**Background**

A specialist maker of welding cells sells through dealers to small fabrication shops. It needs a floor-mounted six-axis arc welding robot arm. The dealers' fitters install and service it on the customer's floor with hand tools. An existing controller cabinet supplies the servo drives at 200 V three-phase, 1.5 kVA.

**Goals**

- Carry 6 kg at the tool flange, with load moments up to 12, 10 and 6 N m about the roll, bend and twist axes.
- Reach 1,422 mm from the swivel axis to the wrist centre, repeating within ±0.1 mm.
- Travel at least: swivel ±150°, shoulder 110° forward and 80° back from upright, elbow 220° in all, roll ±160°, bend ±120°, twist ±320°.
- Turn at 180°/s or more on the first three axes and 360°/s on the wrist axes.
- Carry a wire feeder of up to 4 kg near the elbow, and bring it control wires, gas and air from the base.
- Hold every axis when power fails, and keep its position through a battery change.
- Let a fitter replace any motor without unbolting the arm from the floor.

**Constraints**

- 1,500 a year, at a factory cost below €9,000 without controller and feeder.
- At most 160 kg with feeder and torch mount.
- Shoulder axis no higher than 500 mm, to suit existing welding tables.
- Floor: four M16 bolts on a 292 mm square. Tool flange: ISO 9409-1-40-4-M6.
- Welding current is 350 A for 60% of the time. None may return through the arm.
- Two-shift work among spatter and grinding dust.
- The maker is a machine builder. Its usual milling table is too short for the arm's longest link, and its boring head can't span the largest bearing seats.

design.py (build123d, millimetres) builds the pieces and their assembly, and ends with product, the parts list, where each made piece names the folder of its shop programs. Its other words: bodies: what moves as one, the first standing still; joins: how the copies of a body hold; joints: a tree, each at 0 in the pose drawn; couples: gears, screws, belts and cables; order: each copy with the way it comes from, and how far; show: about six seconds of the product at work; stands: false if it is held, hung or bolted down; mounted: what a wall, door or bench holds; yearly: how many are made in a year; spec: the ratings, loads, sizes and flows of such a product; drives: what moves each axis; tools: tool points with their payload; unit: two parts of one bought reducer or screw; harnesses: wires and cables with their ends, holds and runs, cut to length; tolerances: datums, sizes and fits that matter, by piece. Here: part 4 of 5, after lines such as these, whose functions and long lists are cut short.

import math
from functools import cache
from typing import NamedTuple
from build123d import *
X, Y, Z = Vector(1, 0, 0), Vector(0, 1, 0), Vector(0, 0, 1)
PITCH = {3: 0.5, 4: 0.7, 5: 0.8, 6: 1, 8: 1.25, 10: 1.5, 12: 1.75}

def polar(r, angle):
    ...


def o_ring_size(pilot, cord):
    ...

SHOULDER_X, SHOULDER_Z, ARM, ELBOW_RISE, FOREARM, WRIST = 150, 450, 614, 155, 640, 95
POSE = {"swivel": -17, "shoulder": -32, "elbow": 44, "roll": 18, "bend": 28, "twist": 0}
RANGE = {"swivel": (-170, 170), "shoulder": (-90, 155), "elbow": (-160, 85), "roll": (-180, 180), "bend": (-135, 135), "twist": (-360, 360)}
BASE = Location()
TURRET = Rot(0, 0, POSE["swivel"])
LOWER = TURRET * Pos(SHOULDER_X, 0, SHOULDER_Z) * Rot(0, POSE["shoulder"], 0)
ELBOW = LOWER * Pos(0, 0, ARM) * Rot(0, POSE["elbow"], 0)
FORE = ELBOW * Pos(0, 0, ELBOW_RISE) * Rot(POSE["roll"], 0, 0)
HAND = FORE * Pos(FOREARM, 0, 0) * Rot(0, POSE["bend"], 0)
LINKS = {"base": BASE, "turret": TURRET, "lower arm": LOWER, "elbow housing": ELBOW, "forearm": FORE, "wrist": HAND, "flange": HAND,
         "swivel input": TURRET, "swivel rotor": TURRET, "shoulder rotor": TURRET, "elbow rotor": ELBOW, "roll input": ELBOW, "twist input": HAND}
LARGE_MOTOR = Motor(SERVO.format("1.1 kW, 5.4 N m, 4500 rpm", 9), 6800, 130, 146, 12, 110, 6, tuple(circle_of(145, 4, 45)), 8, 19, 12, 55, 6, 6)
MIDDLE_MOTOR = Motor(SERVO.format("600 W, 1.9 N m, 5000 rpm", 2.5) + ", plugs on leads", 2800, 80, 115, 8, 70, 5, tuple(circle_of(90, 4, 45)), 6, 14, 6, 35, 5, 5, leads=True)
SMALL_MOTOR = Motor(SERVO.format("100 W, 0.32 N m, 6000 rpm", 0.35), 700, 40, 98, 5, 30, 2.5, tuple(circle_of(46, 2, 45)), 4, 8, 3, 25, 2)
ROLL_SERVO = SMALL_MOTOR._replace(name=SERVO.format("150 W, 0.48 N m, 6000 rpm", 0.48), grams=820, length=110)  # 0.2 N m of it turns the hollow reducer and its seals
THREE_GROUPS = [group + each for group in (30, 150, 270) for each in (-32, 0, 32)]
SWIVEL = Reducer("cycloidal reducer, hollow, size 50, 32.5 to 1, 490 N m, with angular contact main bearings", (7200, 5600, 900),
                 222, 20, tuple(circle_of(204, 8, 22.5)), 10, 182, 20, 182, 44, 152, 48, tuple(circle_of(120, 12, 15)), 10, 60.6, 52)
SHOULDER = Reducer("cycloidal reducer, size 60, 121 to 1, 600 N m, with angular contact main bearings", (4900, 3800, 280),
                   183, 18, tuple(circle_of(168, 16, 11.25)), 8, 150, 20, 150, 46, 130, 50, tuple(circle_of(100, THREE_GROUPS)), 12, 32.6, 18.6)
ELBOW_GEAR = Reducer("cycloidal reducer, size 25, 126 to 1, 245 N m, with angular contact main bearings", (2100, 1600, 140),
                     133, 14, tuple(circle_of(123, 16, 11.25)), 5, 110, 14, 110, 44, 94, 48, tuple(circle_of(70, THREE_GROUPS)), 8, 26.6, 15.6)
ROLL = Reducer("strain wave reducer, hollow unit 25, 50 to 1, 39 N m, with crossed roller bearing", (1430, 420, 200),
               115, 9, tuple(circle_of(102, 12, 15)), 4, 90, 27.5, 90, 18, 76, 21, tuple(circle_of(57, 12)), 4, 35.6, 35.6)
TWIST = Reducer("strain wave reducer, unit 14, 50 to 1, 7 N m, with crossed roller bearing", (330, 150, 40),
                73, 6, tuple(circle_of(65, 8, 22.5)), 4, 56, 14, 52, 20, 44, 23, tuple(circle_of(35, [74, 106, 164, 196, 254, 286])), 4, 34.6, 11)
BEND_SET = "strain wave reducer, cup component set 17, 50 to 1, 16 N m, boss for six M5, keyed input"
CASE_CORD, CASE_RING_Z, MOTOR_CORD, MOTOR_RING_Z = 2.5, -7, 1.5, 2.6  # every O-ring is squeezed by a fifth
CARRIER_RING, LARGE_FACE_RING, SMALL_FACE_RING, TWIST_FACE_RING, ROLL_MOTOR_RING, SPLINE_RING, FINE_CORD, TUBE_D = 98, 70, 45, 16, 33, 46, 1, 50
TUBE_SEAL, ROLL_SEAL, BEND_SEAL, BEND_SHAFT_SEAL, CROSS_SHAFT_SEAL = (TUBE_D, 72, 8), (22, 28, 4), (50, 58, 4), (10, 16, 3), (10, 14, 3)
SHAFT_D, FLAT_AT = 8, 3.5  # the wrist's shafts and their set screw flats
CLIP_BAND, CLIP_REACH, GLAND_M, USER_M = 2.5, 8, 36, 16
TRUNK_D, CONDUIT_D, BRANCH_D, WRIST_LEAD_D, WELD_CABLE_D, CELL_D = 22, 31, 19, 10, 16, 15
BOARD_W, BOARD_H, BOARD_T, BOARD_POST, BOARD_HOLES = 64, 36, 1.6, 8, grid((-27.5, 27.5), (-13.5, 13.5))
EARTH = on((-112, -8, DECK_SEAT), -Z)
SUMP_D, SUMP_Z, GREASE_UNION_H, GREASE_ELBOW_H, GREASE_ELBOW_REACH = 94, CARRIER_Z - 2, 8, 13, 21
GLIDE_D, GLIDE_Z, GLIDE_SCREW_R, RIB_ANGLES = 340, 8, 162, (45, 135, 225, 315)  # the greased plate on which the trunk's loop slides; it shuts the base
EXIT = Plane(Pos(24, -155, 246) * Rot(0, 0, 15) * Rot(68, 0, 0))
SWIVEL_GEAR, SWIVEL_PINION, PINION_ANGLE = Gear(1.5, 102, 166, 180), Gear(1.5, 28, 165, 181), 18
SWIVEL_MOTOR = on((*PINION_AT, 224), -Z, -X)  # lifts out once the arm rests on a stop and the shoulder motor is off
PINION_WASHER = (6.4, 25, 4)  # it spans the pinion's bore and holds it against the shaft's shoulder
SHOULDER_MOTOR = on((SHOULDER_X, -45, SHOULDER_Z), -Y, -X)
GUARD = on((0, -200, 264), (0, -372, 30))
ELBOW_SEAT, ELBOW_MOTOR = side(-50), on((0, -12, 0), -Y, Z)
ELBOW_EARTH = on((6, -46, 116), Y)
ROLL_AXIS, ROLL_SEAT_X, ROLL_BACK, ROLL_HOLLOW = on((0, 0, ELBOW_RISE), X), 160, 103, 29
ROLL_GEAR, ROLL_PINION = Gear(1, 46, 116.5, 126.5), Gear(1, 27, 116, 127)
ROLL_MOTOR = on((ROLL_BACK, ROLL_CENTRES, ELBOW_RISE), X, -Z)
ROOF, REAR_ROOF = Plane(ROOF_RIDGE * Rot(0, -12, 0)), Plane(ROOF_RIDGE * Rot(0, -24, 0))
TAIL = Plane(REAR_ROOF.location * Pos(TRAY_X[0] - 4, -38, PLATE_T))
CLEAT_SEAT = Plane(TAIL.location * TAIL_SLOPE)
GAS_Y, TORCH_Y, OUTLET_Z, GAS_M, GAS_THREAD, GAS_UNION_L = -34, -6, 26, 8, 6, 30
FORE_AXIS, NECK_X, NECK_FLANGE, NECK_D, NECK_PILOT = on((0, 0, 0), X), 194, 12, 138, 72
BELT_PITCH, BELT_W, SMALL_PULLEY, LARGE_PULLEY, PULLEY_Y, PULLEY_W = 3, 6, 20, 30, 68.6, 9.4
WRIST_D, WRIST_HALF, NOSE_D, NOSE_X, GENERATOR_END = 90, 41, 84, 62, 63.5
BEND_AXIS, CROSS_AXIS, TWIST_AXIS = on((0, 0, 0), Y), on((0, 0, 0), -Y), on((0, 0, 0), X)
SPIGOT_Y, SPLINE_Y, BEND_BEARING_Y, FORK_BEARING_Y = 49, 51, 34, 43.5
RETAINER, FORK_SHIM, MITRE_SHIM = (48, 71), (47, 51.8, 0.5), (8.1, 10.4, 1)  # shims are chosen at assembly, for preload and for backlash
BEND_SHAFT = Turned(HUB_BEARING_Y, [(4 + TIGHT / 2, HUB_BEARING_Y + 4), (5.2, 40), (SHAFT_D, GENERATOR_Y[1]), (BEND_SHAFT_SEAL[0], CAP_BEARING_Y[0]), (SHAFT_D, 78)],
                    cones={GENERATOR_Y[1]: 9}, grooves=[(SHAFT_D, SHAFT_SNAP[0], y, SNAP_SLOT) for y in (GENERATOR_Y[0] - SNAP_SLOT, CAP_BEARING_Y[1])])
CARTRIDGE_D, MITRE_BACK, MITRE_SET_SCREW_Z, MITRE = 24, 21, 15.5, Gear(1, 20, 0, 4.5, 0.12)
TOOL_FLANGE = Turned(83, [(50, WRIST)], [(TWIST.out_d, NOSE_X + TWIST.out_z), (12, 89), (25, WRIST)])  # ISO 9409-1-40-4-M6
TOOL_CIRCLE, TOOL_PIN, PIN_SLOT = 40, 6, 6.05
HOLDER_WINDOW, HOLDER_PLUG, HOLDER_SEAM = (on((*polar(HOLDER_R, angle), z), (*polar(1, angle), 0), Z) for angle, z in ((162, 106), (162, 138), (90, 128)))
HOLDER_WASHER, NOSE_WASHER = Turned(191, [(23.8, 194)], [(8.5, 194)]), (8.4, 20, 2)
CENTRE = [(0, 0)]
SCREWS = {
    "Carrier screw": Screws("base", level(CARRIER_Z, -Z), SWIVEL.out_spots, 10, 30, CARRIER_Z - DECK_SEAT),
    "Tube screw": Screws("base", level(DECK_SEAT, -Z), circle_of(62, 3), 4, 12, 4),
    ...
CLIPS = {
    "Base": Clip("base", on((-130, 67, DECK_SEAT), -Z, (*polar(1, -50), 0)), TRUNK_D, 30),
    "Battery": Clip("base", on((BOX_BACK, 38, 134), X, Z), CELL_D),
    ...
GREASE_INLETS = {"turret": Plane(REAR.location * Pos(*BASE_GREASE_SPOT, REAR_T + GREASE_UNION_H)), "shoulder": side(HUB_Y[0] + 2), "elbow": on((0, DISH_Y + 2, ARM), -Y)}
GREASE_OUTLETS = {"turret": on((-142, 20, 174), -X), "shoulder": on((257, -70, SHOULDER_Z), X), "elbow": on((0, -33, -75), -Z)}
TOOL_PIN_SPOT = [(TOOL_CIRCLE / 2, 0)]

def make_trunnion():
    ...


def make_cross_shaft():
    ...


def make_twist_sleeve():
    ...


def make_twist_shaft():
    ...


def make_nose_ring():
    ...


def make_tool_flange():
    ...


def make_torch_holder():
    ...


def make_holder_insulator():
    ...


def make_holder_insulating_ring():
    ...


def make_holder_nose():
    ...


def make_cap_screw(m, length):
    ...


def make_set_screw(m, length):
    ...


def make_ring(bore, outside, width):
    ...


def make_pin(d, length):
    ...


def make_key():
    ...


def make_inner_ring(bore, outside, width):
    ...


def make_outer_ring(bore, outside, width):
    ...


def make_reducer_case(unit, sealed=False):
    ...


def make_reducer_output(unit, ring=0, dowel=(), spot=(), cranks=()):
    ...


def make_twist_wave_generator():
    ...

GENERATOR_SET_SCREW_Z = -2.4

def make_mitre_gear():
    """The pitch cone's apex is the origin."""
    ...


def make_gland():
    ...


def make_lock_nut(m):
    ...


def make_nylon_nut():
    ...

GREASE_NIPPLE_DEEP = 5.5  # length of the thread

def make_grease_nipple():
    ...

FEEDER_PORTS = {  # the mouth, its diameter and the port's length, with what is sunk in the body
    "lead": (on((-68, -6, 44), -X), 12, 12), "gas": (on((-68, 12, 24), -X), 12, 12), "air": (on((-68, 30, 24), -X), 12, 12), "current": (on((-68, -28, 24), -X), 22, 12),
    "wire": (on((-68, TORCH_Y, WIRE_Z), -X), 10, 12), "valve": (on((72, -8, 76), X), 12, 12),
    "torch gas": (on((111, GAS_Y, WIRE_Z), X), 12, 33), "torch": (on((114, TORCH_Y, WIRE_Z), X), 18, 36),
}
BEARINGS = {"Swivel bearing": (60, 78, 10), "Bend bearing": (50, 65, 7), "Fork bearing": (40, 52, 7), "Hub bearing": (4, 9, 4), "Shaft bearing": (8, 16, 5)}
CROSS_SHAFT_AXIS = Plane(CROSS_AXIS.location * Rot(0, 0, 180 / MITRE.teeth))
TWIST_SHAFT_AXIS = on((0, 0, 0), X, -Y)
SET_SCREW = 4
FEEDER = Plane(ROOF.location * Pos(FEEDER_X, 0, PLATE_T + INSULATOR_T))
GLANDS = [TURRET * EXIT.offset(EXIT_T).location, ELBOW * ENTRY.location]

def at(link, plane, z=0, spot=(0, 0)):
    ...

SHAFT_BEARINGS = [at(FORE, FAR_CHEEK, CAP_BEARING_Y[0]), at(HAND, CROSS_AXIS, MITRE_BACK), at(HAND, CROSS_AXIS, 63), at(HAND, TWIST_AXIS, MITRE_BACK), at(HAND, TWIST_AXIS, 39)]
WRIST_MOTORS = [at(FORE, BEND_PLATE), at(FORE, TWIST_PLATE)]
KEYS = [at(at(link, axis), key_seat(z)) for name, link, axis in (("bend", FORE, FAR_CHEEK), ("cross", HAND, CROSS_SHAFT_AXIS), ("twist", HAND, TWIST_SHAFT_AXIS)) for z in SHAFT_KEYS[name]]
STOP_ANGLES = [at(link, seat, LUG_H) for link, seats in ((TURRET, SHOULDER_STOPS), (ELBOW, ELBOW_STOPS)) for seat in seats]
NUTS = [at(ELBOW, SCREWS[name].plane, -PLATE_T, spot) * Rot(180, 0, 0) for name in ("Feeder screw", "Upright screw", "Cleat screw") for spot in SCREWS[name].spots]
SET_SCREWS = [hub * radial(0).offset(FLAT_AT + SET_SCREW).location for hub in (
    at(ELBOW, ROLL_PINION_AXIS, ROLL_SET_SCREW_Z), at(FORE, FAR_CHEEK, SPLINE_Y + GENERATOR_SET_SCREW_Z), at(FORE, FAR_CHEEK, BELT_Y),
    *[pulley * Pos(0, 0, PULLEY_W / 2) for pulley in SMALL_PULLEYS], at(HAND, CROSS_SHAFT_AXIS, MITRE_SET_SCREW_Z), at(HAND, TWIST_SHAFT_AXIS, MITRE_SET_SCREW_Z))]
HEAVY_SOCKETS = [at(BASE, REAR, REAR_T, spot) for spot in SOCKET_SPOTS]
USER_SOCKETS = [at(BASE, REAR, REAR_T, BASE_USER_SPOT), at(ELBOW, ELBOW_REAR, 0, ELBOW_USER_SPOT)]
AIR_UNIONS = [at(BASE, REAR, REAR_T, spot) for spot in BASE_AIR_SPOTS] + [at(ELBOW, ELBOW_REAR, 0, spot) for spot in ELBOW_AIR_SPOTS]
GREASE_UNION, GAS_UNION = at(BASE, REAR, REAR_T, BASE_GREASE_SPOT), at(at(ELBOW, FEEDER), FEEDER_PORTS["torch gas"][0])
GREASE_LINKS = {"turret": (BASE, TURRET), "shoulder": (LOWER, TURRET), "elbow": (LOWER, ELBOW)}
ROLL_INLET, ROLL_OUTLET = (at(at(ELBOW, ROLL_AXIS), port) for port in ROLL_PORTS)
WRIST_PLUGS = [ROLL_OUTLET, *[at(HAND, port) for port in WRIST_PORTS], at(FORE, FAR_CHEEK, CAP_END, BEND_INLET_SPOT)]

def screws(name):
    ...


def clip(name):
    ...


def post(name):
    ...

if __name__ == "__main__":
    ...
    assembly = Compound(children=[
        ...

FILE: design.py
        at(HAND, BEND_AXIS, BEND_BEARING_Y) * make_inner_ring(*BEARINGS["Bend bearing"]),  # Bend bearing inner ring-1
        at(HAND, BEND_AXIS, BEND_BEARING_Y) * make_outer_ring(*BEARINGS["Bend bearing"]),  # Bend bearing outer ring-1
        at(HAND, CROSS_AXIS, FORK_BEARING_Y) * make_inner_ring(*BEARINGS["Fork bearing"]),  # Fork bearing inner ring-1
        at(HAND, CROSS_AXIS, FORK_BEARING_Y) * make_outer_ring(*BEARINGS["Fork bearing"]),  # Fork bearing outer ring-1
        at(HAND, BEND_AXIS, BEND_SHAFT.start) * make_inner_ring(*BEARINGS["Hub bearing"]),  # Hub bearing inner ring-1
        at(HAND, BEND_AXIS, BEND_SHAFT.start) * make_outer_ring(*BEARINGS["Hub bearing"]),  # Hub bearing outer ring-1
        *[place * make_inner_ring(*BEARINGS["Shaft bearing"]) for place in SHAFT_BEARINGS],  # Shaft bearing inner ring
        *[place * make_outer_ring(*BEARINGS["Shaft bearing"]) for place in SHAFT_BEARINGS],  # Shaft bearing outer ring
        at(HAND, CROSS_AXIS) * make_trunnion(),  # Trunnion-1
        at(HAND, CROSS_SHAFT_AXIS) * make_cross_shaft(),  # Cross shaft-1
        *[at(HAND, axis) * make_mitre_gear() for axis in (CROSS_SHAFT_AXIS, TWIST_SHAFT_AXIS)],  # Mitre gear
        *[at(HAND, axis, MITRE_BACK - MITRE_SHIM[2]) * make_ring(*MITRE_SHIM) for axis in (CROSS_SHAFT_AXIS, TWIST_SHAFT_AXIS)],  # Mitre shim
        *[place * make_key() for place in KEYS],  # Key
        at(HAND, TWIST_AXIS) * make_twist_sleeve(),  # Twist sleeve-1
        at(HAND, TWIST_SHAFT_AXIS) * make_twist_shaft(),  # Twist shaft-1
        at(HAND, TWIST_AXIS, NOSE_X) * make_reducer_case(TWIST, True),  # Twist reducer case-1
        at(HAND, TWIST_AXIS, NOSE_X) * make_reducer_output(TWIST, TWIST_FACE_RING),  # Twist reducer output-1
        at(HAND, TWIST_SHAFT_AXIS, NOSE_X) * make_twist_wave_generator(),  # Twist reducer input-1
        at(HAND, TWIST_AXIS, GENERATOR_END) * make_ring(4.3, 10, 2),  # Generator washer-1
        at(HAND, TWIST_AXIS) * make_nose_ring(),  # Nose ring-1
        at(HAND, TWIST_AXIS) * make_tool_flange(),  # Tool flange-1
        at(HAND, TWIST_AXIS, NOSE_X + TWIST.out_z) * make_pin(TOOL_FLANGE.inner[1][0], 4),  # Flange cap-1
        at(HAND, TWIST_AXIS, WRIST - 7, TOOL_PIN_SPOT[0]) * make_pin(TOOL_PIN, 12),  # Tool pin-1
        at(HAND, TWIST_AXIS) * make_torch_holder(),  # Torch holder-1
        at(at(HAND, TWIST_AXIS), HOLDER_PLUG) * make_set_screw(4, 4),  # Holder plug with thread lock-1
        at(HAND, TWIST_AXIS) * make_holder_insulator(),  # Holder insulator-1
        at(HAND, TWIST_AXIS) * make_holder_nose(),  # Holder nose-1
        at(HAND, TWIST_AXIS) * make_holder_insulating_ring(),  # Holder insulating ring-1
        at(HAND, TWIST_AXIS, HOLDER_WASHER.outer[0][1]) * make_ring(*NOSE_WASHER),  # Holder nose washer-1
        *[place * make_set_screw(3, SET_SCREW) for place in SET_SCREWS],  # Set screw with thread lock
        *[place * make_grease_nipple() for place in [at(GREASE_LINKS[name][0], port) for name, port in GREASE_INLETS.items()] + [ROLL_INLET]],  # Grease nipple
        *[at(GREASE_LINKS[name][1], port) * make_set_screw(8, 8) for name, port in GREASE_OUTLETS.items()],  # Grease plug
        *[place * make_set_screw(6, 6) for place in WRIST_PLUGS],  # Wrist grease plug with thread lock
        *[place * make_gland() for place in GLANDS],  # Conduit gland
        at(TURRET, EXIT) * make_lock_nut(GLAND_M),  # Gland nut-1
        *[place * make_nylon_nut() for place in NUTS],  # Bracket nut
        clip("Base"),  # Base clip-1
        post("Base"),  # Base post-1
        clip("Battery"),  # Battery clip-1
        clip("Turret"),  # Turret clip-1
        post("Turret"),  # Turret post-1
        clip("Branch"),  # Branch clip-1
        post("Branch"),  # Branch post-1
        clip("Lower conduit"),  # Lower conduit clip-1
        clip("Upper conduit"),  # Upper conduit clip-1
        clip("Elbow"),  # Elbow clip-1
        post("Elbow"),  # Elbow post-1
        clip("Forearm"),  # Forearm clip-1
        post("Forearm"),  # Forearm post-1
        *[at(LINKS[c.link], c.seat(), 2) * make_cap_screw(5, 8) for c in CLIPS.values()],  # Clip screw
        *screws("Carrier screw"),  # Carrier screw
        *screws("Tube screw"),  # Tube screw
        *screws("Bush screw with thread lock"),  # Bush screw with thread lock
        *screws("Glide plate screw with thread lock"),  # Glide plate screw with thread lock
        *screws("Connector plate screw"),  # Connector plate screw
        *screws("Box screw with thread lock"),  # Box screw with thread lock
        *screws("Socket screw"),  # Socket screw
        *screws("Board screw"),  # Board screw
        *screws("Swivel case screw"),  # Swivel case screw
        *screws("Swivel gear screw with thread lock"),  # Swivel gear screw with thread lock
        *screws("Swivel pinion screw with thread lock"),  # Swivel pinion screw with thread lock
        *screws("Swivel motor screw"),  # Swivel motor screw
        *screws("Swivel stop screw"),  # Swivel stop screw
        *screws("Shoulder case screw"),  # Shoulder case screw
        *screws("Shoulder input screw with thread lock"),  # Shoulder input screw with thread lock
        *screws("Shoulder motor screw"),  # Shoulder motor screw
        *screws("Shoulder stop screw"),  # Shoulder stop screw
        *screws("Hood screw"),  # Hood screw
        *screws("Vent screw with thread lock"),  # Vent screw with thread lock
        *screws("Exit plate screw"),  # Exit plate screw
        *screws("Shoulder output screw"),  # Shoulder output screw
        *screws("Elbow output screw"),  # Elbow output screw
        *screws("Guard screw with thread lock"),  # Guard screw with thread lock
        *screws("Elbow case screw"),  # Elbow case screw
        *screws("Elbow input screw with thread lock"),  # Elbow input screw with thread lock
        *screws("Elbow motor screw"),  # Elbow motor screw
        *screws("Elbow stop screw"),  # Elbow stop screw
        *screws("Elbow cover screw"),  # Elbow cover screw
        *screws("Roll housing screw"),  # Roll housing screw
        *screws("Roll case screw"),  # Roll case screw
        *screws("Roll gear screw with thread lock"),  # Roll gear screw with thread lock
        *screws("Roll motor screw"),  # Roll motor screw
        *screws("Bracket screw with thread lock"),  # Bracket screw with thread lock
        *screws("Tray screw with thread lock"),  # Tray screw with thread lock
        *screws("Upright screw"),  # Upright screw
        *screws("Feeder screw"),  # Feeder screw
        *screws("Roll output screw"),  # Roll output screw
        *screws("Neck screw"),  # Neck screw
        *screws("Near cover screw"),  # Near cover screw
        *screws("Far cover screw"),  # Far cover screw
        *screws("Bend plate screw with thread lock"),  # Bend plate screw with thread lock
        *screws("Twist plate screw with thread lock"),  # Twist plate screw with thread lock
        *screws("Bend motor screw"),  # Bend motor screw
        *screws("Twist motor screw"),  # Twist motor screw
        *screws("Spigot screw"),  # Spigot screw
        *screws("Spline screw"),  # Spline screw
        *screws("Retainer screw"),  # Retainer screw
        *screws("Cup screw with thread lock"),  # Cup screw with thread lock
        *screws("Trunnion screw"),  # Trunnion screw
        *screws("Sleeve screw"),  # Sleeve screw
        *screws("Nose screw"),  # Nose screw
        *screws("Tool flange screw"),  # Tool flange screw
        *screws("Holder screw"),  # Holder screw
        *screws("Holder nose screw with thread lock"),  # Holder nose screw with thread lock
        *screws("Generator screw with thread lock"),  # Generator screw with thread lock
        *screws("Lower window screw with thread lock"),  # Lower window screw with thread lock
        *screws("Upper window screw with thread lock"),  # Upper window screw with thread lock
        *screws("Blanking screw with thread lock"),  # Blanking screw with thread lock
        *screws("Cleat screw"),  # Cleat screw
        *screws("Earth screw"),  # Earth screw
        *screws("Elbow earth screw"),  # Elbow earth screw
    ])


# ---------------------------------------------------------------- product

BLUE, CAST_AL, BAR_AL, SHEET, STEEL, GEAR_STEEL = "#0a78e6 paint", "aluminium A356", "aluminium 6061-T6", "steel DC01", "steel C45", "alloy steel 42CrMo4"
# Turret, lower arm, elbow housing, forearm and wrist body come from the foundry hardened to T6, with 165 MPa of yield or more; the base is EN-GJL-250
MADE = {
    "Base": ("cast iron", BLUE), "Turret": (CAST_AL, BLUE), "Shoulder hood": (CAST_AL, BLUE), "Lower arm": (CAST_AL, BLUE), "Elbow housing": (CAST_AL, BLUE),
    "Elbow cover": (CAST_AL, BLUE), "Forearm": (CAST_AL, BLUE), "Forearm cover": (CAST_AL, BLUE), "Wrist body": (CAST_AL, BLUE),
    "Connector plate": ("mild steel S235", BLUE), "Vent plate": (SHEET, BLUE), "Exit plate": ("mild steel S235", "zinc steel"), "Cable guard": (SHEET, BLUE),
    "Feeder bracket": (SHEET, BLUE), "Cable tray": (SHEET, BLUE), "Rod upright": (SHEET, BLUE), "Cable rod": ("structural steel S355", BLUE),
    "Window cover": (SHEET, BLUE), "Tray tail": (SHEET, BLUE), "Motor plate": ("mild steel S235", "zinc steel"), "Bearing retainer": (SHEET, "zinc steel"), "Battery board": ("FR4", "green plastic"),
    "Swivel tube": (STEEL, "steel"), "Swivel gear": (GEAR_STEEL, "steel"), "Swivel pinion": (GEAR_STEEL, "steel"), "Roll gear": (GEAR_STEEL, "steel"),
    "Roll pinion": (GEAR_STEEL, "steel"), "Roll housing": (BAR_AL, BLUE), "Roll tube": (STEEL, "steel"), "Roll flange": (BAR_AL, BLUE),
    "Bend spigot": (STEEL, "steel"), "Bend hub": (STEEL, "steel"), "Bend cap": (BAR_AL, "aluminium"), "Bend shaft": (GEAR_STEEL, "steel"),
    "Trunnion": (STEEL, "steel"), "Cross shaft": (GEAR_STEEL, "steel"), "Twist sleeve": (STEEL, "steel"), "Twist shaft": (GEAR_STEEL, "steel"),
    "Nose ring": (BAR_AL, BLUE), "Tool flange": (GEAR_STEEL, "steel"), "Torch holder": (BAR_AL, "aluminium"), "Holder nose": (STEEL, "steel"),
    "Gland plate": (SHEET, "zinc steel"), "Stop angle": (SHEET, BLUE), "Stop buffer": ("rubber NBR", "#0a78e6 plastic"), "Swivel stop pin": ("structural steel S355", "zinc steel"),
    "Glide plate": (SHEET, "zinc steel"), "Tube bush": ("acetal (POM)", "white plastic"),
    "Plug collar": ("rubber EPDM", "black rubber"), **dict.fromkeys(("Feeder insulator", "Holder insulator", "Holder insulating ring"), ("phenolic laminate", "dark grey plastic")),
}


def bought(name, material, finish, grams, threads=(), **more):
    return {"bought": name, "material": material, "finish": finish, "grams": grams, **({"threads": list(threads)} if threads else {}), **more}


def thread(d, start, end, male=False, pitch=0):
    return {"male": male, "d": d, "pitch": pitch or PITCH[d], "from": list(start), "to": list(end)}


def threads(d, spots, z0, z1, **how):
    return [thread(d, (*spot, z0), (*spot, z1), **how) for spot in spots]


def set_screw_thread(z, r):
    return [thread(3, (SHAFT_D / 2, 0, z), (r, 0, z))]


def motor_pieces(name, motor):
    centre = threads(motor.centre_m, CENTRE, motor.tip, motor.tip - 17) if motor.centre_m else ()
    return {name: bought(motor.name, "aluminium", "black paint", 0.75 * motor.grams), f"{name} rotor": bought(motor.name, "steel", "steel", 0.25 * motor.grams, centre)}


def reducer_pieces(name, unit, output="output", input_threads=()):
    taps = ((), threads(unit.out_m, unit.out_spots, unit.out_z, unit.out_z - 2.2 * unit.out_m), input_threads)
    return {f"{name} reducer {part}": bought(unit.name, "alloy steel", "steel", grams, tap) for part, grams, tap in zip(("case", output, "input"), unit.grams, taps)}


def post_piece(m, length):
    return bought(f"hexagon standoff M{m} x {length}, male and female", "steel", "zinc steel", round(0.016 * m * m * length, 1),
                  threads(m, CENTRE, 0, -1.4 * m, male=True) + threads(m, CENTRE, length, length - 2 * m))


def o_ring_piece(bore, cord=CASE_CORD):
    return {"bought": f"ORING {bore:g}x{cord:g}", "material": "rubber NBR", "finish": "black rubber"}


BEARING_NAMES = {"Swivel bearing": ("thin section ball bearing 60 x 78 x 10, 11.4 kN", 100), "Bend bearing": ("thin section ball bearing 50 x 65 x 7, sealed, 6.1 kN", 52),
                 "Fork bearing": ("thin section ball bearing 40 x 52 x 7, sealed, 3.4 kN", 32), "Hub bearing": ("BEARING 684", 1),
                 "Shaft bearing": ("ball bearing 688-2RS 8 x 16 x 5, with contact seals", 4)}
PIECES = {
    **{name: {"folder": name.lower().replace(" ", "_"), "material": material, "finish": finish} for name, (material, finish) in MADE.items()},
    **motor_pieces("Main motor", LARGE_MOTOR), **motor_pieces("Elbow motor", MIDDLE_MOTOR), **motor_pieces("Roll motor", ROLL_SERVO), **motor_pieces("Wrist motor", SMALL_MOTOR),
    **reducer_pieces("Swivel", SWIVEL, "carrier", threads(6, SCREWS["Swivel gear screw with thread lock"].spots, SWIVEL_GEAR.z0, 157)),
    **reducer_pieces("Shoulder", SHOULDER), **reducer_pieces("Elbow", ELBOW_GEAR), **reducer_pieces("Twist", TWIST),
    **reducer_pieces("Roll", ROLL, input_threads=threads(3, SCREWS["Roll gear screw with thread lock"].spots, ROLL_GEAR.z1, ROLL_GEAR.z1 + 5)),
    "Bend circular spline": bought(BEND_SET, "alloy steel", "steel", 75), "Bend flexspline": bought(BEND_SET, "alloy steel", "steel", 30),
    "Bend wave generator": bought(BEND_SET, "alloy steel", "steel", 45, set_screw_thread(GENERATOR_SET_SCREW_Z, 9.4)),
    "Mitre gear": bought("straight bevel mitre gear, module 1, 20 teeth, bore 8, hardened", "alloy steel", "steel", 17, set_screw_thread(MITRE_SET_SCREW_Z, 8)),
    "Small pulley": bought("timing pulley HTD 3M, 20 teeth, 6 mm belt, bore 8", "aluminium", "aluminium", 6, set_screw_thread(PULLEY_W / 2, 7.9)),
    "Large pulley": bought("timing pulley HTD 3M, 30 teeth, 6 mm belt, bore 8", "aluminium", "aluminium", 14, set_screw_thread(PULLEY_W / 2, 12.7)),
    "Bend belt": bought("timing belt HTD 3M, 3 mm pitch, 6 wide, endless, 390 long", "rubber", "black rubber", 5, flexible=True),
    "Twist belt": bought("timing belt HTD 3M, 3 mm pitch, 6 wide, endless, 525 long", "rubber", "black rubber", 7, flexible=True),
    **{f"{name} {ring} ring": bought(sold, "bearing steel", "steel", grams / 2) for name, (sold, grams) in BEARING_NAMES.items() for ring in ("inner", "outer")},
    "Tube seal": bought("rotary shaft seal 50 x 72 x 8, type A, nbr", "rubber NBR", "black rubber", 25),
    **{f"{name} seal": bought("rotary shaft seal {} x {} x {}, nbr".format(*size), "rubber NBR", "black rubber", grams)
       for name, size, grams in (("Roll", ROLL_SEAL, 2), ("Bend", BEND_SEAL, 4.5), ("Bend shaft", BEND_SHAFT_SEAL, 0.9), ("Cross shaft", CROSS_SHAFT_SEAL, 0.5))},
    "Shaft snap ring": bought("shaft circlip without lugs, snap ring SW 8, groove 7.6 x 1.1", "spring steel", "blackened steel", 0.26, flexible=True),
    "Bore snap ring": bought("bore circlip without lugs, snap ring SB 16, groove 16.6 x 1.1", "spring steel", "blackened steel", 0.58, flexible=True),
    "Spline O-ring": o_ring_piece(SPLINE_RING, FINE_CORD), "Trunnion O-ring": o_ring_piece(*o_ring_size(CARTRIDGE_D, MOTOR_CORD)), "Twist output O-ring": o_ring_piece(TWIST_FACE_RING),
    "Flange cap": bought("end cap seal 12 x 4, nbr", "rubber NBR", "black rubber", 0.6),
    "Roll O-ring": o_ring_piece(ROLL.pilot, MOTOR_CORD), "Roll motor O-ring": o_ring_piece(ROLL_MOTOR_RING, MOTOR_CORD), "Roll gear O-ring": o_ring_piece(*o_ring_size(ROLL_HOLLOW, FINE_CORD)),
    **{f"{name} O-ring": o_ring_piece(*o_ring_size(unit.pilot, CASE_CORD)) for name, unit in (("Swivel", SWIVEL), ("Shoulder", SHOULDER), ("Elbow", ELBOW_GEAR), ("Twist", TWIST))},
    **{f"{name} motor O-ring": o_ring_piece(*o_ring_size(motor.pilot, MOTOR_CORD)) for name, motor in (("Main", LARGE_MOTOR), ("Elbow", MIDDLE_MOTOR))},
    "Tube O-ring": o_ring_piece(TUBE_D), "Carrier O-ring": o_ring_piece(CARRIER_RING), "Output O-ring": o_ring_piece(LARGE_FACE_RING), "Elbow output O-ring": o_ring_piece(SMALL_FACE_RING),
    "Pinion washer": bought("thick hardened washer {} x {} x {}, 45 HRC".format(*PINION_WASHER), "steel", "steel", 14), "Holder nose washer": bought("hardened washer 8.4 x 20 x 2", "steel", "zinc steel", 4),
    "Swivel stop buffer": bought("urethane sleeve 20 x 28 x 18, 90 Shore A", "TPU", "black rubber", 6.5),
    "Shoulder output washer": {"bought": "ISO7089 M12", "finish": BLUE}, "Elbow output washer": {"bought": "ISO7089 M8", "finish": BLUE},
    "Large dowel": bought("hardened dowel pin 8 m6 x 20, steel, ISO 8734", "steel", "steel", 7.9), "Small dowel": bought("hardened dowel pin 6 m6 x 16, steel, ISO 8734", "steel", "steel", 3.5),
    "Key": bought("parallel key DIN6885 A 2 x 2 x 8, steel C45", STEEL, "steel", 0.24),
    "Fork shim": bought("bearing shim ring 47 x 52, 0.3 to 0.7 in steps of 0.02", "steel", "steel", 1.4), "Mitre shim": bought("shim ring 8 x 10.4, 0.8 to 1.2 in steps of 0.02", "steel", "steel", 0.3),
    "Controller socket": bought("heavy-duty connector 10 B, bulkhead housing with 42 crimp contacts, 250 V 10 A", "aluminium", "grey paint", 150),
    "User socket": bought("circular connector M12 A, 12 pins, panel, 30 V, 1.5 A", "brass", "nickel", 18, threads(USER_M, CENTRE, 0, -9, male=True, pitch=1.5)),
    "Air union": bought("push-in bulkhead union for 6 mm hose, M12 x 1", "brass", "nickel", 16, threads(12, CENTRE, 0, -8, male=True, pitch=1)),
    "Grease union": bought("push-in bulkhead union for a 6 mm grease line, M12 x 1, with an M6 port", "brass", "nickel", 15,
                           threads(12, CENTRE, 0, -8, male=True, pitch=1) + threads(6, CENTRE, GREASE_UNION_H, 0)),
    "Grease elbow": bought("push-in elbow for a 6 mm grease line, M6, swivelling, with sealing ring", "brass", "nickel", 22, threads(6, CENTRE, 0, -5, male=True)),
    "Battery": bought("lithium battery 3.6 V 2.4 Ah for encoder backup, with leads", "steel", "purple plastic", 19),
    "Board post": post_piece(3, BOARD_POST),
    "Conduit gland": bought("conduit gland M36 x 1.5", "PA6", "black plastic", 14, threads(GLAND_M, CENTRE, 0, -10, male=True, pitch=1.5)),
    "Gland nut": bought(f"thin back nut M{GLAND_M} x 1.5", "brass", "nickel", 15, threads(GLAND_M, CENTRE, 0, -5, pitch=1.5)),
    "Bracket nut": {"bought": "ISO7040 M5"}, "Generator washer": bought("thick hardened washer 4.3 x 10 x 2", "steel", "steel", 1),
    "Cleat half": bought("half of a cable cleat for 16 mm", "aluminium", "aluminium", 40), "Feeder bush": bought("insulating shoulder bush for M5", "PA6", "black plastic", 0.3),
    "Grease nipple": bought("grease nipple M6, DIN 71412 A, straight", "zinc steel", "zinc steel", 3.1, threads(6, CENTRE, -GREASE_NIPPLE_DEEP, 0, male=True)),
    "Wire feeder": bought("welding wire feeder, four rolls, 24 V", "aluminium", "black paint", 3200,
                          [thread(GAS_M, *(FEEDER_PORTS["torch gas"][0].offset(z).origin for z in (0, -GAS_THREAD - 2)), pitch=1)]),
    "Gas union": bought("hose union M8 x 1 for an 8 mm gas hose, straight, with sealing ring", "brass", "brass", 22, threads(GAS_M, CENTRE, 0, -GAS_THREAD, male=True, pitch=1)),
    "Tool pin": {"bought": "ISO2338 6x12"}, "Holder plug with thread lock": {"bought": "ISO4026 M4x4"},
    "Grease plug": bought("taper screw plug DIN906 M8x1, steel, hexagon socket 4", "steel", "blackened steel", 2.5, [{**thread(8, (0, 0, 0), (0, 0, -8), True, 1), "taper": "1:16"}]),
    "Set screw with thread lock": {"bought": f"ISO4026 M3x{SET_SCREW}"}, "Wrist grease plug with thread lock": {"bought": "ISO4026 M6x6", "finish": "zinc steel"}, "Clip screw": {"bought": "ISO4762 M5x8"},
    **{f"{name} clip": bought(f"cushioned loop clip for a {c.d} mm bundle, band 12 wide", "steel", "zinc steel", 5 + c.d // 2) for name, c in CLIPS.items()},
    **{f"{name} post": post_piece(5, c.post) for name, c in CLIPS.items() if c.post},
    **{name: {"bought": f"ISO4762 M{s.m}x{s.length}"} for name, s in SCREWS.items()},
}
for name in SCREWS:  # painted with the arm
    if name.startswith(("Shoulder output", "Elbow output", "Shoulder stop", "Elbow stop", "Hood", "Vent", "Guard", "Blanking", "Box", "Lower window", "Upper window", "Neck", "Near cover", "Far cover")):
        PIECES[name]["finish"] = BLUE
PIECES["Exit plate screw"]["finish"] = "zinc steel"


def copies(names):
    """Copies from a list in words; a name without a number is its first copy, or all of a group of screws."""
    count = lambda name: len(SCREWS[name].spots) if name in SCREWS else 1
    return [copy for name in names.split(", ") for copy in ([name] if name[-1].isdigit() else [f"{name}-{k + 1}" for k in range(count(name))])]


def clip_copies(name):
    return [f"{name} post-1"] * bool(CLIPS[name].post) + [f"{name} clip-1", f"Clip screw-{list(CLIPS).index(name) + 1}"]


def numbered(name, *numbers):
    return ", ".join(f"{name}-{k}" for k in numbers)


OUTPUT_WASHERS = {joint: numbered(f"{joint} output washer", *range(1, len(THREE_GROUPS) + 1)) for joint in ("Shoulder", "Elbow")}
BRACKET_NUTS, CLEAT_NUTS, FEEDER_BUSHES = numbered("Bracket nut", 1, 2, 3, 4, 5, 6), numbered("Bracket nut", 7, 8), numbered("Feeder bush", 1, 2, 3, 4)
BODIES = {link: copies(names) for link, names in {
    "base": "Base, Swivel tube, Tube bush, Glide plate, Swivel reducer carrier, Connector plate, Grease union, Grease elbow, Grease nipple",
    "turret": "Turret, Shoulder hood, Vent plate, Exit plate, Gland plate, Swivel reducer case, Swivel bearing outer ring, Tube seal, Swivel O-ring, Shoulder O-ring, Main motor, Main motor-2, "
              "Main motor O-ring, Main motor O-ring-2, Shoulder reducer case, Swivel stop pin, Swivel stop buffer, Stop angle, Stop angle-2, Stop buffer, Stop buffer-2, "
              "Grease plug, Grease plug-2, Conduit gland, Gland nut",
    "swivel input": "Swivel reducer input, Swivel gear, Swivel bearing inner ring",
    "swivel rotor": "Main motor rotor, Swivel pinion, Pinion washer",
    "shoulder rotor": "Main motor rotor-2, Shoulder reducer input",
    "lower arm": "Lower arm, Cable guard, Window cover, Window cover-2, Shoulder reducer output, Elbow reducer output, Output O-ring, Elbow output O-ring, Grease nipple-2, Grease nipple-3, "
                 "Large dowel, Small dowel, " + ", ".join(OUTPUT_WASHERS.values()),
    "elbow housing": "Elbow housing, Elbow cover, Elbow reducer case, Elbow O-ring, Elbow motor, Elbow motor O-ring, Stop buffer-3, Stop buffer-4, Feeder bracket, Cable tray, "
                     "Rod upright, Cable rod, Wire feeder, Gas union, Roll housing, Roll tube, Roll reducer case, Roll motor, Roll O-ring, Roll motor O-ring, Grease plug-3, Conduit gland-2, "
                     "User socket-2, Air union-3, Air union-4, Tray tail, Cleat half, Cleat half-2, Stop angle-3, Stop angle-4, Plug collar, Grease nipple-4, "
                     f"Wrist grease plug with thread lock, Feeder insulator, {FEEDER_BUSHES}, {BRACKET_NUTS}, {CLEAT_NUTS}",
    "elbow rotor": "Elbow motor rotor, Elbow reducer input",
    "roll input": "Roll reducer input, Roll gear, Roll seal, Roll gear O-ring",
    "roll rotor": "Roll motor rotor, Roll pinion, Set screw with thread lock",
    "forearm": "Forearm, Roll reducer output, Roll flange, Forearm cover, Forearm cover-2, Motor plate, Motor plate-2, Wrist motor, Wrist motor-2, Bend belt, Twist belt, "
               "Bend spigot, Bend cap, Bend circular spline, Bearing retainer, Bend bearing inner ring, Fork bearing outer ring, Shaft bearing outer ring, Fork shim, Small dowel-2, "
               "Spline O-ring, Spline O-ring-2, Bore snap ring, Bend shaft seal, Wrist grease plug with thread lock-5",
    "bend input": "Bend shaft, Bend wave generator, Large pulley, Hub bearing inner ring, Shaft bearing inner ring, Set screw with thread lock-2, Set screw with thread lock-3, Key, Key-2, "
                  "Shaft snap ring, Shaft snap ring-2",
    "bend rotor": "Wrist motor rotor, Small pulley, Set screw with thread lock-4",
    "twist rotor": "Wrist motor rotor-2, Small pulley-2, Set screw with thread lock-5",
    "wrist": "Wrist body, Bend flexspline, Bend hub, Trunnion, Twist sleeve, Twist reducer case, Nose ring, Bend bearing outer ring, Fork bearing inner ring, Hub bearing outer ring, "
             "Bend seal, Cross shaft seal, Trunnion O-ring, Twist O-ring, "
             "Shaft bearing outer ring-2, Shaft bearing outer ring-3, Shaft bearing outer ring-4, Shaft bearing outer ring-5, " + numbered("Wrist grease plug with thread lock", 2, 3, 4),
    "cross shaft": "Cross shaft, Mitre gear, Small pulley-3, Shaft bearing inner ring-2, Shaft bearing inner ring-3, Set screw with thread lock-6, Set screw with thread lock-7, "
                   "Key-3, Key-4, Mitre shim",
    "twist input": "Twist shaft, Mitre gear-2, Twist reducer input, Generator washer, Shaft bearing inner ring-4, Shaft bearing inner ring-5, Set screw with thread lock-8, Key-5, Mitre shim-2",
    "flange": "Tool flange, Twist reducer output, Flange cap, Tool pin, Twist output O-ring, Torch holder, Holder plug with thread lock, "
              "Holder insulator, Holder nose, Holder insulating ring, Holder nose washer",
}.items()}
for name, group in SCREWS.items():
    BODIES[group.link] += copies(name)
for name, holder in CLIPS.items():
    BODIES[holder.link] += clip_copies(name)


def point(place, *xyz):
    return [round(v, 3) for v in (place * Pos(*xyz or (0, 0, 0))).position]


def way(place, direction=Z):
    return [round(v, 6) for v in (place * Pos(direction)).position - place.position]


def hinge(name, parent, child, place):
    travel = {"range": [end - POSE[name] for end in RANGE[name]]} if name in RANGE else {}
    return {"name": name, "type": "hinge", "on": parent, "moves": child, "at": point(place), "axis": way(place), **travel}


def put(names, link=None, direction=Z, travel=100):
    return {"put": [names] if names[0] == "@" else copies(names), **({"from": way(link, direction), "travel": travel} if link is not None else {})}


def drive_in(*names):
    return [put(name, LINKS[SCREWS[name].link], SCREWS[name].plane.z_dir, SCREWS[name].length + 20) for name in names]


def clip_on(name):
    c = CLIPS[name]
    steps = [put(copy, LINKS[c.link], c.plane.z_dir, 140 if name == "Elbow" else 40) for copy in clip_copies(name)]
    if name == "Elbow":  # its loop passes under the rim of the opening
        steps[1] = {"put": steps[1]["put"], "path": [way(ELBOW, Z * -25), way(ELBOW, Y * 100)]}
    return steps


def bearing(name, number=1):
    return f"{name} inner ring-{number}, {name} outer ring-{number}"


def set_screw(number):
    return put(f"Set screw with thread lock-{number}", SET_SCREWS[number - 1], Z, 15)


def aside(name, steps, link, direction, travel):
    return [{"group": name, "steps": steps}, put(f"@{name}", link, direction, travel)]


def key(number):
    return put(f"Key-{number}", KEYS[number - 1], Z, 10)


def stop(number):
    place = STOP_ANGLES[number - 1]
    return aside(f"stop {number}", [put(f"Stop angle-{number}"), put(f"Stop buffer-{number}", place, X)], place, Z, 60)


def wrist_plug(number):
    return put(f"Wrist grease plug with thread lock-{number}", WRIST_PLUGS[number - 1], Z, 20)


def unit(name):
    return f"{name} reducer case, {name} reducer output"


ORDER = [
    put("Base"), put("Grease elbow", BASE, -Z),
    *aside("turret", [
        put("Turret"), put("Tube seal", TURRET, -Z),
        *aside("swivel reducer", [
            put("Swivel reducer case, Swivel reducer carrier"), put("Swivel O-ring", TURRET),
            # The reducer's input sleeve comes loose, and stands on the press's anvil to take its bearing
            *aside("swivel sleeve", [put("Swivel reducer input"), put("Swivel gear", TURRET), *drive_in("Swivel gear screw with thread lock"),
                                     put(bearing("Swivel bearing"), TURRET)], TURRET, Z, 60)], TURRET, -Z, 100),
        *drive_in("Swivel case screw"), put("Carrier O-ring", BASE, -Z)], BASE, Z, 150),
    *drive_in("Carrier screw"), put("Tube O-ring", BASE, -Z), put("Swivel tube", BASE, -Z, 230), *drive_in("Tube screw", "Earth screw"),
    put("Tube bush", BASE, -Z), *drive_in("Bush screw with thread lock"), *clip_on("Base"), *clip_on("Turret"), *clip_on("Branch"),
    *aside("swivel motor", [put("Main motor, Main motor rotor"), put("Main motor O-ring", TURRET, -Z), put("Swivel pinion", TURRET, -Z), put("Pinion washer", TURRET, -Z),
                            *drive_in("Swivel pinion screw with thread lock")], TURRET, Z, 420),
    *drive_in("Swivel motor screw"),
    *aside("shoulder reducer", [put(unit("Shoulder")), put("Shoulder O-ring", TURRET, Y)], TURRET, -Y, 120), *drive_in("Shoulder case screw"),
    *aside("shoulder motor", [put("Main motor-2, Main motor rotor-2"), put("Main motor O-ring-2", TURRET, -Y), put("Shoulder reducer input", TURRET, -Y),
                              *drive_in("Shoulder input screw with thread lock")], TURRET, Y, 280),
    *drive_in("Shoulder motor screw"), *stop(1), *stop(2), *drive_in("Shoulder stop screw"),
    put("Output O-ring", TURRET, -Y),
    *aside("lower arm", [put("Lower arm"), put("Large dowel, Small dowel", LOWER, Y), put("Window cover, Window cover-2", LOWER, Y),
                         *drive_in("Lower window screw with thread lock", "Upper window screw with thread lock", "Blanking screw with thread lock")], TURRET, -Y, 150),
    put(OUTPUT_WASHERS["Shoulder"], TURRET, -Y), *drive_in("Shoulder output screw"), *clip_on("Lower conduit"), *clip_on("Upper conduit"),
    *aside("elbow", [
        put("Elbow housing"),
        *aside("elbow reducer", [put(unit("Elbow")), put("Elbow O-ring", ELBOW, Y)], ELBOW, -Y, 80), *drive_in("Elbow case screw"), *clip_on("Elbow"), put("Elbow earth screw", ELBOW, Y, 140),
        *aside("elbow motor", [put("Elbow motor, Elbow motor rotor"), put("Elbow motor O-ring", ELBOW, -Y), put("Elbow reducer input", ELBOW, -Y),
                               *drive_in("Elbow input screw with thread lock")], ELBOW, Y, 190),
        *drive_in("Elbow motor screw"), {"put": ["Plug collar-1"], "path": [way(ELBOW, Z * 44), way(ELBOW, Y * 100)]},
        *aside("roll drive", [
            put("Roll housing"), put("Roll tube, Roll motor O-ring", ELBOW, -X), put("Roll O-ring", ELBOW, X), put("Grease nipple-4", ROLL_INLET), wrist_plug(1),
            *aside("roll reducer", [put(unit("Roll") + ", Roll reducer input"),
                                    *aside("roll gear", [put("Roll gear"), put("Roll seal", ELBOW, -X), put("Roll gear O-ring", ELBOW, X)], ELBOW, -X, 100),
                                    *drive_in("Roll gear screw with thread lock")], ELBOW, X, 100),
            *drive_in("Roll case screw"),
            *aside("roll motor", [put("Roll motor, Roll motor rotor"), put("Roll pinion", ELBOW, X), set_screw(1)], ELBOW, -X, 50),
            *drive_in("Roll motor screw")], ELBOW, X, 170),
        *drive_in("Roll housing screw"), *stop(3), *stop(4), *drive_in("Elbow stop screw"), put("Conduit gland-2", ELBOW, -Y),
        put("User socket-2, Air union-3, Air union-4", ELBOW, -X), put("Grease plug-3", ELBOW, -Z), put("Elbow output O-ring", ELBOW, -Y)], ELBOW, Y, 100),
    put(OUTPUT_WASHERS["Elbow"], ELBOW, -Y), *drive_in("Elbow output screw"), put("Roll flange", FORE, X), *drive_in("Roll output screw"), put("Small dowel-2", FORE, X),
    *aside("forearm", [
        put("Forearm"), *clip_on("Forearm"),

        *aside("wrist", [
            put("Wrist body"), put("Bend seal", HAND, Y), put(bearing("Bend bearing"), HAND, Y),
            *aside("twist cartridge", [put("Twist sleeve"), put(bearing("Shaft bearing", 4), HAND, -X), put(bearing("Shaft bearing", 5), HAND, X), put("Twist shaft", HAND, X),
                                       put("Mitre shim-2", HAND, -X), key(5), put("Mitre gear-2", HAND, -X), set_screw(8)], HAND, X, 80),
            *drive_in("Sleeve screw"), *aside("twist reducer", [put(unit("Twist") + ", Twist reducer input"), put("Twist O-ring", HAND, -X)], HAND, X, 100),
            put("Nose ring", HAND, X), *drive_in("Nose screw"), put("Generator washer", HAND, X), *drive_in("Generator screw with thread lock"),
            put("Twist output O-ring", HAND, X), put("Tool flange", HAND, X), *drive_in("Tool flange screw"),
            put("Flange cap", HAND, X), wrist_plug(2), wrist_plug(3), wrist_plug(4)], FORE, X, 120),
        put("Bend spigot", FORE, Y), *drive_in("Spigot screw"), put("Spline O-ring", FORE, Y), put("Bend flexspline, Bend circular spline", FORE, Y),
        put("Bend hub", FORE, Y), *drive_in("Cup screw with thread lock"),
        *aside("bend cartridge", [put("Bend cap"), *[put(names, FORE, -Y) for names in (bearing("Shaft bearing"), "Bore snap ring", "Bend shaft", "Bend shaft seal")],
                                  put("Shaft snap ring-2", FORE, Y), key(1), put("Bend wave generator", FORE, -Y), put("Shaft snap ring", FORE, -Y), set_screw(2),
                                  put(bearing("Hub bearing"), FORE, -Y), put("Spline O-ring-2", FORE, -Y), wrist_plug(5)], FORE, Y, 60),
        *drive_in("Spline screw"), key(2), put("Large pulley", FORE, Y), set_screw(3),
        *aside("cross cartridge", [put("Trunnion"), put("Trunnion O-ring", FORE, Y), put("Cross shaft seal", FORE, -Y),
                                   put(bearing("Shaft bearing", 2), FORE, Y), put("Cross shaft", FORE, -Y), put(bearing("Shaft bearing", 3), FORE, -Y), put("Mitre shim", FORE, Y),
                                   key(3), put("Mitre gear", FORE, Y), set_screw(7), key(4), put("Small pulley-3", FORE, -Y), set_screw(6)], FORE, -Y, 80),
        *drive_in("Trunnion screw"), put(bearing("Fork bearing"), FORE, -Y), put("Fork shim", FORE, -Y), put("Bearing retainer", FORE, -Y), *drive_in("Retainer screw"),
        *aside("bend motor", [put("Motor plate"), put("Wrist motor, Wrist motor rotor", FORE, -Y), *drive_in("Bend motor screw"), put("Small pulley", FORE, Y), set_screw(4)], FORE, Y, 130),
        *aside("twist motor", [put("Motor plate-2"), put("Wrist motor-2, Wrist motor rotor-2", FORE, Y), *drive_in("Twist motor screw"), put("Small pulley-2", FORE, -Y), set_screw(5)], FORE, -Y, 130),
        # An endless belt slides on together with its motor's pulley, and the slotted plate tensions it
        {"put": ["Bend belt-1"], "in_place": "wound"}, {"put": ["Twist belt-1"], "in_place": "wound"}, *drive_in("Bend plate screw with thread lock", "Twist plate screw with thread lock")], FORE, X, 450),
    *[{"put": [copy], "path": [way(FORE, X * 22), way(at(FORE, FORE_AXIS), Vector(spot))]} for copy, spot in zip(copies("Neck screw"), SCREWS["Neck screw"].spots)],
    *aside("exit plate", [put("Exit plate"), put("Gland plate", TURRET, EXIT.z_dir), put("Conduit gland", TURRET, EXIT.z_dir), put("Gland nut", TURRET, -EXIT.z_dir)], TURRET, EXIT.z_dir, 100),
    *drive_in("Exit plate screw"),
    *aside("connector plate", [
        put("Connector plate"), put("Controller socket, Controller socket-2, User socket, Air union, Air union-2, Grease union", BASE, -X), *drive_in("Socket screw"),
        put("Board post, Board post-2, Board post-3, Board post-4", BASE, X), put("Battery board", BASE, X), *drive_in("Board screw"), *clip_on("Battery"), put("Battery", BASE, Y)], BASE, -X, 80),
    *drive_in("Connector plate screw", "Box screw with thread lock"), put("Glide plate", BASE, -Z), *drive_in("Glide plate screw with thread lock"),
    put("Cable guard", LOWER, GUARD.z_dir), *drive_in("Guard screw with thread lock"), put("Vent plate", TURRET, -Y), *drive_in("Vent screw with thread lock"),
    put("Shoulder hood", TURRET, Y, 260), *drive_in("Hood screw"), put("Elbow cover", ELBOW, Y), *drive_in("Elbow cover screw"),
    put("Forearm cover", FORE, -Y), put("Forearm cover-2", FORE, Y), *drive_in("Near cover screw", "Far cover screw"),
    *aside("swivel stop", [put("Swivel stop pin"), put("Swivel stop buffer", TURRET, -Z)], TURRET, Z, 100), *drive_in("Swivel stop screw"),
    put("Grease nipple", BASE, -X), put("Grease nipple-2, Grease nipple-3", TURRET, -Y), put("Grease plug", TURRET, -X, 30), put("Grease plug-2", TURRET, X),
    *aside("tray", [put("Cable tray"), put("Tray tail", ELBOW, TAIL.z_dir), put("Cleat half", ELBOW, CLEAT_SEAT.z_dir), put("Cleat half-2", ELBOW, CLEAT_SEAT.z_dir),
                    *drive_in("Cleat screw"), put(CLEAT_NUTS, ELBOW, -CLEAT_SEAT.z_dir, 30)], ELBOW, REAR_ROOF.z_dir, 100),
    *aside("bracket", [put("Feeder bracket"), put("Cable rod", ELBOW, -Y), *[put(names, ELBOW, ROOF.z_dir) for names in ("Feeder insulator", "Wire feeder", FEEDER_BUSHES)],
                       put("Rod upright", ELBOW, ROOF.x_dir), put("Gas union", GAS_UNION), *drive_in("Feeder screw", "Upright screw"), put(BRACKET_NUTS, ELBOW, -ROOF.z_dir, 30)], ELBOW, ROOF.z_dir, 80),
    *drive_in("Tray screw with thread lock", "Bracket screw with thread lock"),
    put("Tool pin", HAND, X), put("Torch holder", HAND, X), *drive_in("Holder screw"), put("Holder plug with thread lock", at(HAND, TWIST_AXIS), HOLDER_PLUG.z_dir, 20),
    put("Holder insulator", HAND, X), put("Holder nose", HAND, X), put("Holder insulating ring", HAND, X), put("Holder nose washer", HAND, X), *drive_in("Holder nose screw with thread lock"),
]


# ---------------------------------------------------------------- wiring
# The controller, with its fuses, servo drivers, brake relays and stop circuit, has a cabinet of its own; the arm's wiring ends at the base.
# 200 V three-phase, from one driver an axis through Controller socket-1: U, V, W and earth to each motor. Swivel and shoulder
#   6 A (peak 17) on AWG18, elbow 4 A (peak 12) on AWG20, roll 1.6 A (peak 5), bend and twist 0.9 A (peak 2.8) on AWG24.
# Earth, through Controller socket-1: 1.5 mm2 to the base's and to the elbow housing's own screw, and through the motors' cases to turret and forearm.
# 24 V, from the brake relays through Controller socket-1: two wires to each brake, 0.3 to 0.5 A. The stop button drops both rails.
# 5 V, 0.15 A an axis, from the drivers through Controller socket-2: a cable of two twisted pairs, supply and data, to each encoder.
#   Each cable's screen has a pin of its own in every plug, from the encoder's frame to the socket, and is earthed at its driver.
# 3.6 V, 0.2 mA, from the battery through the battery board's diode and 100 ohm limiter: two wires to each encoder.
# 24 V, 1.5 A a core, from the welding source: a cable from User socket-1 to User socket-2, and on to the wire feeder, beside two hoses for gas and air.
# Welding current, 350 A for 60% of the time: the welding source's own 70 mm2 cable runs without a joint through the cleat on the tray's tail to the feeder.
#   Feeder and torch mount are insulated from the arm.
# The wrist's harness and the leads of the elbow motor and of the user socket part from the arm's harness at plug pairs behind the elbow cover.

AXIS_MOTORS = {  # copy, place, motor, wire size, amps
    "S": ("Main motor-1", at(TURRET, SWIVEL_MOTOR), LARGE_MOTOR, 18, 6), "L": ("Main motor-2", at(TURRET, SHOULDER_MOTOR), LARGE_MOTOR, 18, 6),
    "U": ("Elbow motor-1", at(ELBOW, ELBOW_MOTOR), MIDDLE_MOTOR, 20, 4), "R": ("Roll motor-1", at(ELBOW, ROLL_MOTOR), ROLL_SERVO, 24, 1.6),
    **{axis: (f"Wrist motor-{k + 1}", WRIST_MOTORS[k], SMALL_MOTOR, 24, 0.9) for k, axis in enumerate("BT")},
}
MOTOR_CORES = (("U", "red"), ("V", "white"), ("W", "blue"), ("PE", "green-yellow"), ("BRAKE+", "orange"), ("BRAKE-", "black"))
ENCODER_CORES = (("5V", "white"), ("0V", "brown"), ("DATA+", "green"), ("DATA-", "yellow"), ("SCREEN", "black"))
CONDUIT = "sleeve 30"
PAIRS = {name: (f"Micro-Fit 2x{pins}", (-6, y, 76.6)) for name, pins, y in (("motorB", 3, -40), ("encoderB", 4, -25), ("encoderT", 4, -9), ("motorT", 3, 6), ("user2", 6, 24))}
WRIST_PAIRS = list(PAIRS)[:4]
SILL_PAIRS = {"motorU": ("Mini-Fit 2x3", (-14, 63.5, 89.6)), "encoderU": ("Micro-Fit 2x4", (-14, 73, 89.4))}  # on edge, right behind the cover
PAIRS.update(SILL_PAIRS)


def end(copy, by, place, z=0, out=Z, **more):
    return {"on": copy, "by": by, "at": point(place, 0, 0, z), "out": way(place, out), "row": way(place, X), **more}


def hold(copy, place):
    return {"by": copy, "at": point(place), "along": way(place)}


def covered(cover, *via):
    return {"via": list(via), "cover": cover}


def led(link, *points):
    return [point(link, *xyz) for xyz in points]


def feeder_end(by, port):
    return end("Wire feeder-1", by, at(at(ELBOW, FEEDER), FEEDER_PORTS[port][0]))


def hose(start, to):
    return {"kind": "black PU hose", "d": 6, "from": start, "to": to}


def user_cable(start, to):
    return {"kind": "user cable, 12 cores, robot cable", "d": 5.8, "from": start, "to": to, "amps": 1.5}


def pair_end(name, out, **more):
    plug, spot = PAIRS[name]
    return {"on": "Elbow housing-1", "by": plug, "at": point(ELBOW, *spot), "out": way(ELBOW, out), "row": way(ELBOW, Z if name in SILL_PAIRS else Y), "keyed": "axis label", **more}


def axis_leads(axis, power, signal, backup):
    """The wires and the encoder's cable of one axis, from three ends: each with the pin after which this axis's pins begin."""
    _, _, motor, gauge, amps = AXIS_MOTORS[axis]
    sizes = [(gauge, amps)] * 3 + [(gauge, 0)] + [(24, 0.5) if motor.centre_m else (26, 0.3)] * 2
    wires = [[net if net == "PE" else f"{axis}_{net}", f"{power[0]}.{power[1] + pin}", f"motor{axis}.{pin}", f"AWG{size} flex {colour}", load]
             for pin, ((net, colour), (size, load)) in enumerate(zip(MOTOR_CORES, sizes), 1)]
    wires += [[net, f"{backup[0]}.{backup[1] + pin}", f"encoder{axis}.{len(ENCODER_CORES) + pin}", f"AWG26 flex {colour}"] for pin, net, colour in ((1, "BAT", "violet"), (2, "0BT", "grey"))]
    cores = [[f"{axis}_{net}", str(signal[1] + pin), str(pin), colour, 0.15 * (pin < 3)] for pin, (net, colour) in enumerate(ENCODER_CORES, 1)]
    return wires, [{"kind": "2x2x0.14 screened robot cable", "d": 4, "from": signal[0], "to": f"encoder{axis}", "cores": cores}]


ENDS = {
    **{name: end("Connector plate-1", "heavy-duty 42", HEAVY_SOCKETS[k], -10, -Z, drawn=f"Controller socket-{k + 1}", amps=10, fitted_in_place=True, keyed="coding pins")
       for k, name in enumerate(("power", "signal"))},
    "user1": end("User socket-1", "solder", USER_SOCKETS[0], -9, -Z), "user2": pair_end("user2", X, mates="User socket.plug"),
    **{f"air{k + 1}": end(f"Air union-{k + 1}", "fitting", place, -14, -Z) for k, place in enumerate(AIR_UNIONS)},
    "earth": {"on": "Earth screw-1", "by": "ring M5", "at": point(EARTH.location), "out": way(Rot(0, -25, 0), -X), "row": way(BASE, -Z)},
    "earth2": {"on": "Elbow earth screw-1", "by": "ring M5", "at": point(at(ELBOW, ELBOW_EARTH)), "out": way(ELBOW, X), "row": way(ELBOW, Y)},
    "backup": {"board": "Battery board-1", "ref": "J3"},
}
WIRES = [["PE", "power.37", "earth.1", "1.5 mm2 green-yellow"], ["PE", "power.38", "earth2.1", "1.5 mm2 flex green-yellow"]]
CABLES = [user_cable("user1", "user2"), hose("air1", "air3"), hose("air2", "air4")]
BEYOND = {name: {"name": name, "ends": {}, "wires": [], "cables": []} for name in ("Wrist", "Elbow motor")}  # the harnesses beyond the plug pairs
for k, (axis, (copy, place, motor, _, _)) in enumerate(AXIS_MOTORS.items()):
    beyond = BEYOND["Elbow motor" if motor.leads else "Wrist"]
    for name, plug, mouth in zip((f"motor{axis}", f"encoder{axis}"), ("Mini-Fit 2x3" if motor.centre_m else "Micro-Fit 2x3", "JST PHD 2x4"), motor.sockets()):
        ENDS[name] = end(copy, "lead", place * mouth.location) if motor.leads else end(copy, plug, place * mouth.location, keyed="axis label and lead length")
        if name in PAIRS:
            beyond["ends"].update({name: ENDS[name], f"{name}_in": pair_end(name, -X, after="@exit plate")})
            ENDS[name] = pair_end(name, X, mates=f"{beyond['name']}.{name}_in")
    wires, cables = axis_leads(axis, ("power", len(MOTOR_CORES) * k), ("signal", len(ENCODER_CORES) * k), ("backup", 2 * k))
    WIRES, CABLES = WIRES + wires, CABLES + cables
    if f"motor{axis}" in PAIRS:
        wires, cables = axis_leads(axis, (f"motor{axis}_in", 0), (f"encoder{axis}_in", 0), (f"encoder{axis}_in", len(ENCODER_CORES)))
        beyond["wires"] += wires
        beyond["cables"] += cables

HOLDS = {
    **{name.lower(): hold(f"{name} clip-1", LINKS[c.link] * c.loop()) for name, c in CLIPS.items() if name != "Battery"},
    **{f"gland{k + 1}": hold(f"Conduit gland-{k + 1}", place * Pos(0, 0, 1)) for k, place in enumerate(GLANDS)},
}
WRIST_HOLDS = {"elbow": {**HOLDS.pop("elbow"), "after": "@exit plate"}, "forearm": HOLDS.pop("forearm")}
# The trunk lies in a slack loop on the glide plate, free to roll and to wind as the swivel turns, and then rises through the tube: 170 degrees in 1 m between its clips
TRUNK_LOOP = [(*polar(r, angle), GLIDE_Z + TRUNK_D / 2 + 3) for r, angle in ((120, 115), (124, 85), (125, 55), (125, 25), (124, -5), (118, -35), (100, -62), (68, -84))]
TO_CLIP = (-150, 25, 32)
RUNS = [
    covered("braid", "power", 192, *led(BASE, (-205, 28, 58), TO_CLIP), "base"), covered("braid", "signal", 203, *led(BASE, TO_CLIP), "base"),
    *[[name, length, *led(BASE, TO_CLIP), "base"] for name, length in (("user1", 232), ("air1", 217), ("air2", 222))],
    ["power", 192, *led(BASE, (-205, 30, 66), (-165, -2, 56)), "earth"],
    covered("sleeve", "backup", 240, *led(BASE, (-222, -20, 125), (-205, -12, 70), (-178, 2, 42)), "base"),
    covered("sleeve", "base", 1000, *led(BASE, *TRUNK_LOOP, (0, -18, 32), (0, 0, 75), (0, 0, 170), (0, -2, 225), (-6, -10, 305)), "turret"),
    covered("braid", "turret", 175, *led(TURRET, (-24, -37, 437), (-49, -55, 400)), "branch"),
    *[covered("braid", "turret", 280, *led(TURRET, (-20, 5, 432), (-52, 28, 395), (-62, 30, 340), (-35, 30, 303)), name) for name in ("motorS", "encoderS")],
    *[covered("braid", "turret", 124, *led(TURRET, (12, 10, 442)), name) for name in ("motorL", "encoderL")],
    covered("braid", "branch", 215, *led(TURRET, (-28, -56, 280), (8, -82, 245), (15, -120, 233)), "gland1"),
    covered(CONDUIT, "gland1", 505, *led(TURRET, (52, -208, 268), (105, -220, 300), (132, -220, 370), (128, -210, 448)), *led(LOWER, (0, -196, 90)), "lower conduit"),
    covered(CONDUIT, "lower conduit", 246, "upper conduit"),
    covered(CONDUIT, "upper conduit", 420, *led(LOWER, (-10, -170, 480), (-31, -170, 545), (-10, -168, 600)), *led(ELBOW, (45, -160, 58), (80, -130, 100)), "gland2"),
    *[covered("braid", "gland2", length, *led(ELBOW, (86, -45, 110), (74, 5, 106), (56, 50, 96)), name) for name, length in zip(SILL_PAIRS, (195, 205))],
    *[covered("braid", "gland2", 226, *led(ELBOW, (86, -45, 110), (72, 0, 92), (52, 45, 80), (48, 70, 104)), name) for name in ("motorR", "encoderR")],
    *[["gland2", 245, *led(ELBOW, (86, -45, 110), (62, -8, 104), (0, 20, 96)), name] for name in ("air3", "air4")],
    *[["gland2", length, *led(ELBOW, (62, PAIRS[name][1][1] / 2 - 10, 92)), name] for name, length in zip(WRIST_PAIRS, (138, 136, 136, 139))],
    ["gland2", 165, *led(ELBOW, (86, -45, 110), (70, -4, 96)), "user2"], ["gland2", 112, *led(ELBOW, (84, -45, 110), (60, -34, 114)), "earth2"],
]
WRIST_RUNS = [
    *[[f"{name}_in", 135, *led(ELBOW, (-56, PAIRS[name][1][1] / 2, 116)), "elbow"] for name in WRIST_PAIRS],
    covered("braid", "elbow", 385, *led(ELBOW, (100, 0, ELBOW_RISE), (190, 0, ELBOW_RISE)), "forearm"),  # twists with the roll
    *[["forearm", length, *led(FORE, (392, 0, -26), (430, 0, -29)), name] for name, length in (("motorB", 145), ("encoderB", 155))],
    ["forearm", 82, "motorT"], ["forearm", 76, "encoderT"],
]
ELBOW_MOTOR_RUNS = [
    covered("sleeve", "motorU", 175, *led(ELBOW, (12, 48, 92), (-8, 48, 120), (-40, 56, 122), (-50, 62, 100)), "motorU_in"),
    ["encoderU", 200, *led(ELBOW, (-12, 48, 92), (-22, 44, 122), (-48, 52, 126), (-56, 68, 104)), "encoderU_in"],
]
OVER_TRAY = [(-172, 0, 112), (-160, 0, 158), (-100, 0, 180), (30, 0, 238)]
